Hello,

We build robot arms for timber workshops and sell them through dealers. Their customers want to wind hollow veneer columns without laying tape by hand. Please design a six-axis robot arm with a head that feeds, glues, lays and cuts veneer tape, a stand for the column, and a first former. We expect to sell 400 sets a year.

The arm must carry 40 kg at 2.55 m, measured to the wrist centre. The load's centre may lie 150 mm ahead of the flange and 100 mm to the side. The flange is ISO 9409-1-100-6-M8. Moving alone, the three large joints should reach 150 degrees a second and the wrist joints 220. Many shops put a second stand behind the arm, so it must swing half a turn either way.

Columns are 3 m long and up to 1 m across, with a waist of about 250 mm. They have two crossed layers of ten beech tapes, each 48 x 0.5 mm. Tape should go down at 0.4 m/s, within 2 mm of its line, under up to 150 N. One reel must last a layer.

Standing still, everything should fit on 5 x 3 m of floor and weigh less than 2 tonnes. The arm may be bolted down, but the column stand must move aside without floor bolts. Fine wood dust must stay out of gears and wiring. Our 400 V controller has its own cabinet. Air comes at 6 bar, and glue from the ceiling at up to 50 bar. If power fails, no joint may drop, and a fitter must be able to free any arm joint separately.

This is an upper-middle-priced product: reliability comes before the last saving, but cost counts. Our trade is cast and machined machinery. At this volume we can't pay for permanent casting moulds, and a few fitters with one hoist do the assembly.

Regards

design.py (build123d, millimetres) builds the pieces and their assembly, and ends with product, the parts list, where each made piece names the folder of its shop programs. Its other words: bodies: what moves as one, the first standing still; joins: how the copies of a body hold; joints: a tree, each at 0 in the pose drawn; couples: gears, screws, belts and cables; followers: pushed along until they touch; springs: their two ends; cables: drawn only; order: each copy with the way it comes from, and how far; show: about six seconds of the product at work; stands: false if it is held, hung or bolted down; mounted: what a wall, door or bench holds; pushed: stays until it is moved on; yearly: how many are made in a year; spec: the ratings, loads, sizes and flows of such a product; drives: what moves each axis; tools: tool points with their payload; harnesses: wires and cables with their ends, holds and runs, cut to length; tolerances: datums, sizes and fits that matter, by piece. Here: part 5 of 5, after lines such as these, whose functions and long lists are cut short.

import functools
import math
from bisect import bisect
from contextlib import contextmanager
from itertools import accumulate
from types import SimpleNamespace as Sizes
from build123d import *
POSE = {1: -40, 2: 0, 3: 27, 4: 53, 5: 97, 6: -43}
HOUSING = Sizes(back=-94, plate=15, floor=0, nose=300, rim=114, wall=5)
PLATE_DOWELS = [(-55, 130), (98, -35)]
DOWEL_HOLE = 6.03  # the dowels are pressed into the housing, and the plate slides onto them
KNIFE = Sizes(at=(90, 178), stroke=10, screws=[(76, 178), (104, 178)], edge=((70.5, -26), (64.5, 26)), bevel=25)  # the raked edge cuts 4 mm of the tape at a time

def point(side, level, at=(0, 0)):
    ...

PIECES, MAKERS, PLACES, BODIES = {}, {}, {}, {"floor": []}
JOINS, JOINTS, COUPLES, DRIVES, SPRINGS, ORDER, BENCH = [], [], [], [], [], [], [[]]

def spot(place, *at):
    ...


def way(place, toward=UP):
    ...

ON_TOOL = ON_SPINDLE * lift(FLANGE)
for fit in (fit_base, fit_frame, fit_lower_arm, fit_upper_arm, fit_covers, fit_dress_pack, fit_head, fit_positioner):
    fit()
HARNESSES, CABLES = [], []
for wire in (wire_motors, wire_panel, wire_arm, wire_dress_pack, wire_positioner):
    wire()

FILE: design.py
product = {
    "name": "Six-axis arm, 40 kg at 2.55 m, with veneer winding head and positioner",
    "yearly": 400,
    "pieces": PIECES,
    "bodies": BODIES,
    "joins": JOINS,
    "joints": JOINTS,
    "couples": COUPLES,
    "followers": [{"joint": "stop slide", "between": ["Stop pin-1", "Stop pin-2"], "pushed": True}],
    "drives": DRIVES,
    "springs": SPRINGS,
    "tools": [{"on": "Tool flange-1", "at": spot(ON_TOOL), "payload_kg": 40}],
    "tolerances": {  # the two dowels of the wrist motors' plate
        "Arm housing": {"features": [{"at": list(point("-X", HOUSING.back + 5, at)), "d": 6, "size": "H7", "position": 0.03} for at in PLATE_DOWELS]},
        "Motor plate": {"features": [{"at": list(point("+Z", HOUSING.plate - 5, at)), "d": DOWEL_HOLE, "size": "H7", "position": 0.03} for at in PLATE_DOWELS]}},
    "harnesses": HARNESSES,
    "cables": CABLES,
    "order": ORDER + BENCH[0],
    "stands": False,
    "mounted": ["Platform bearer-1", "Platform bearer-2", *(f"Levelling foot-{k + 1}" for k in range(6))],  # the platform is anchored; the positioner only stands on its feet
    "show": [
        {"move": {"axis 1": 22, "axis 2": -9, "axis 3": 3, "axis 4": -12, "axis 5": -18, "axis 6": 14, "positioner": 200, "feed": 900, "reel": 190, "laying roller": -900}, "seconds": 1.6},
        {"move": {"axis 1": 62, "axis 2": -10, "axis 3": -14, "axis 4": -40, "axis 5": -35, "axis 6": 40, "positioner": 450, "feed": 2000, "reel": 420, "laying roller": -2000}, "seconds": 2},
        {"move": {"knife": KNIFE.stroke}, "seconds": 0.3},
        {"move": {"axis 1": 20, "axis 2": -22, "axis 3": -25, "axis 4": -10, "axis 5": -130, "axis 6": 0, "knife": 0}, "seconds": 1.4},
        {"move": {f"axis {k}": 0 for k in POSE}, "seconds": 1.4}],
    "spec": {"grams": 1670000, "volts": 400, "mates": [["Tool flange-1", "PCD 100"]],
             "loads": [{"on": "Tool flange-1", "newtons": 400}, {"on": "Laying axle-1", "newtons": 170, "way": way(ON_TOOL, (0.7, -0.7, 0))}]},
}
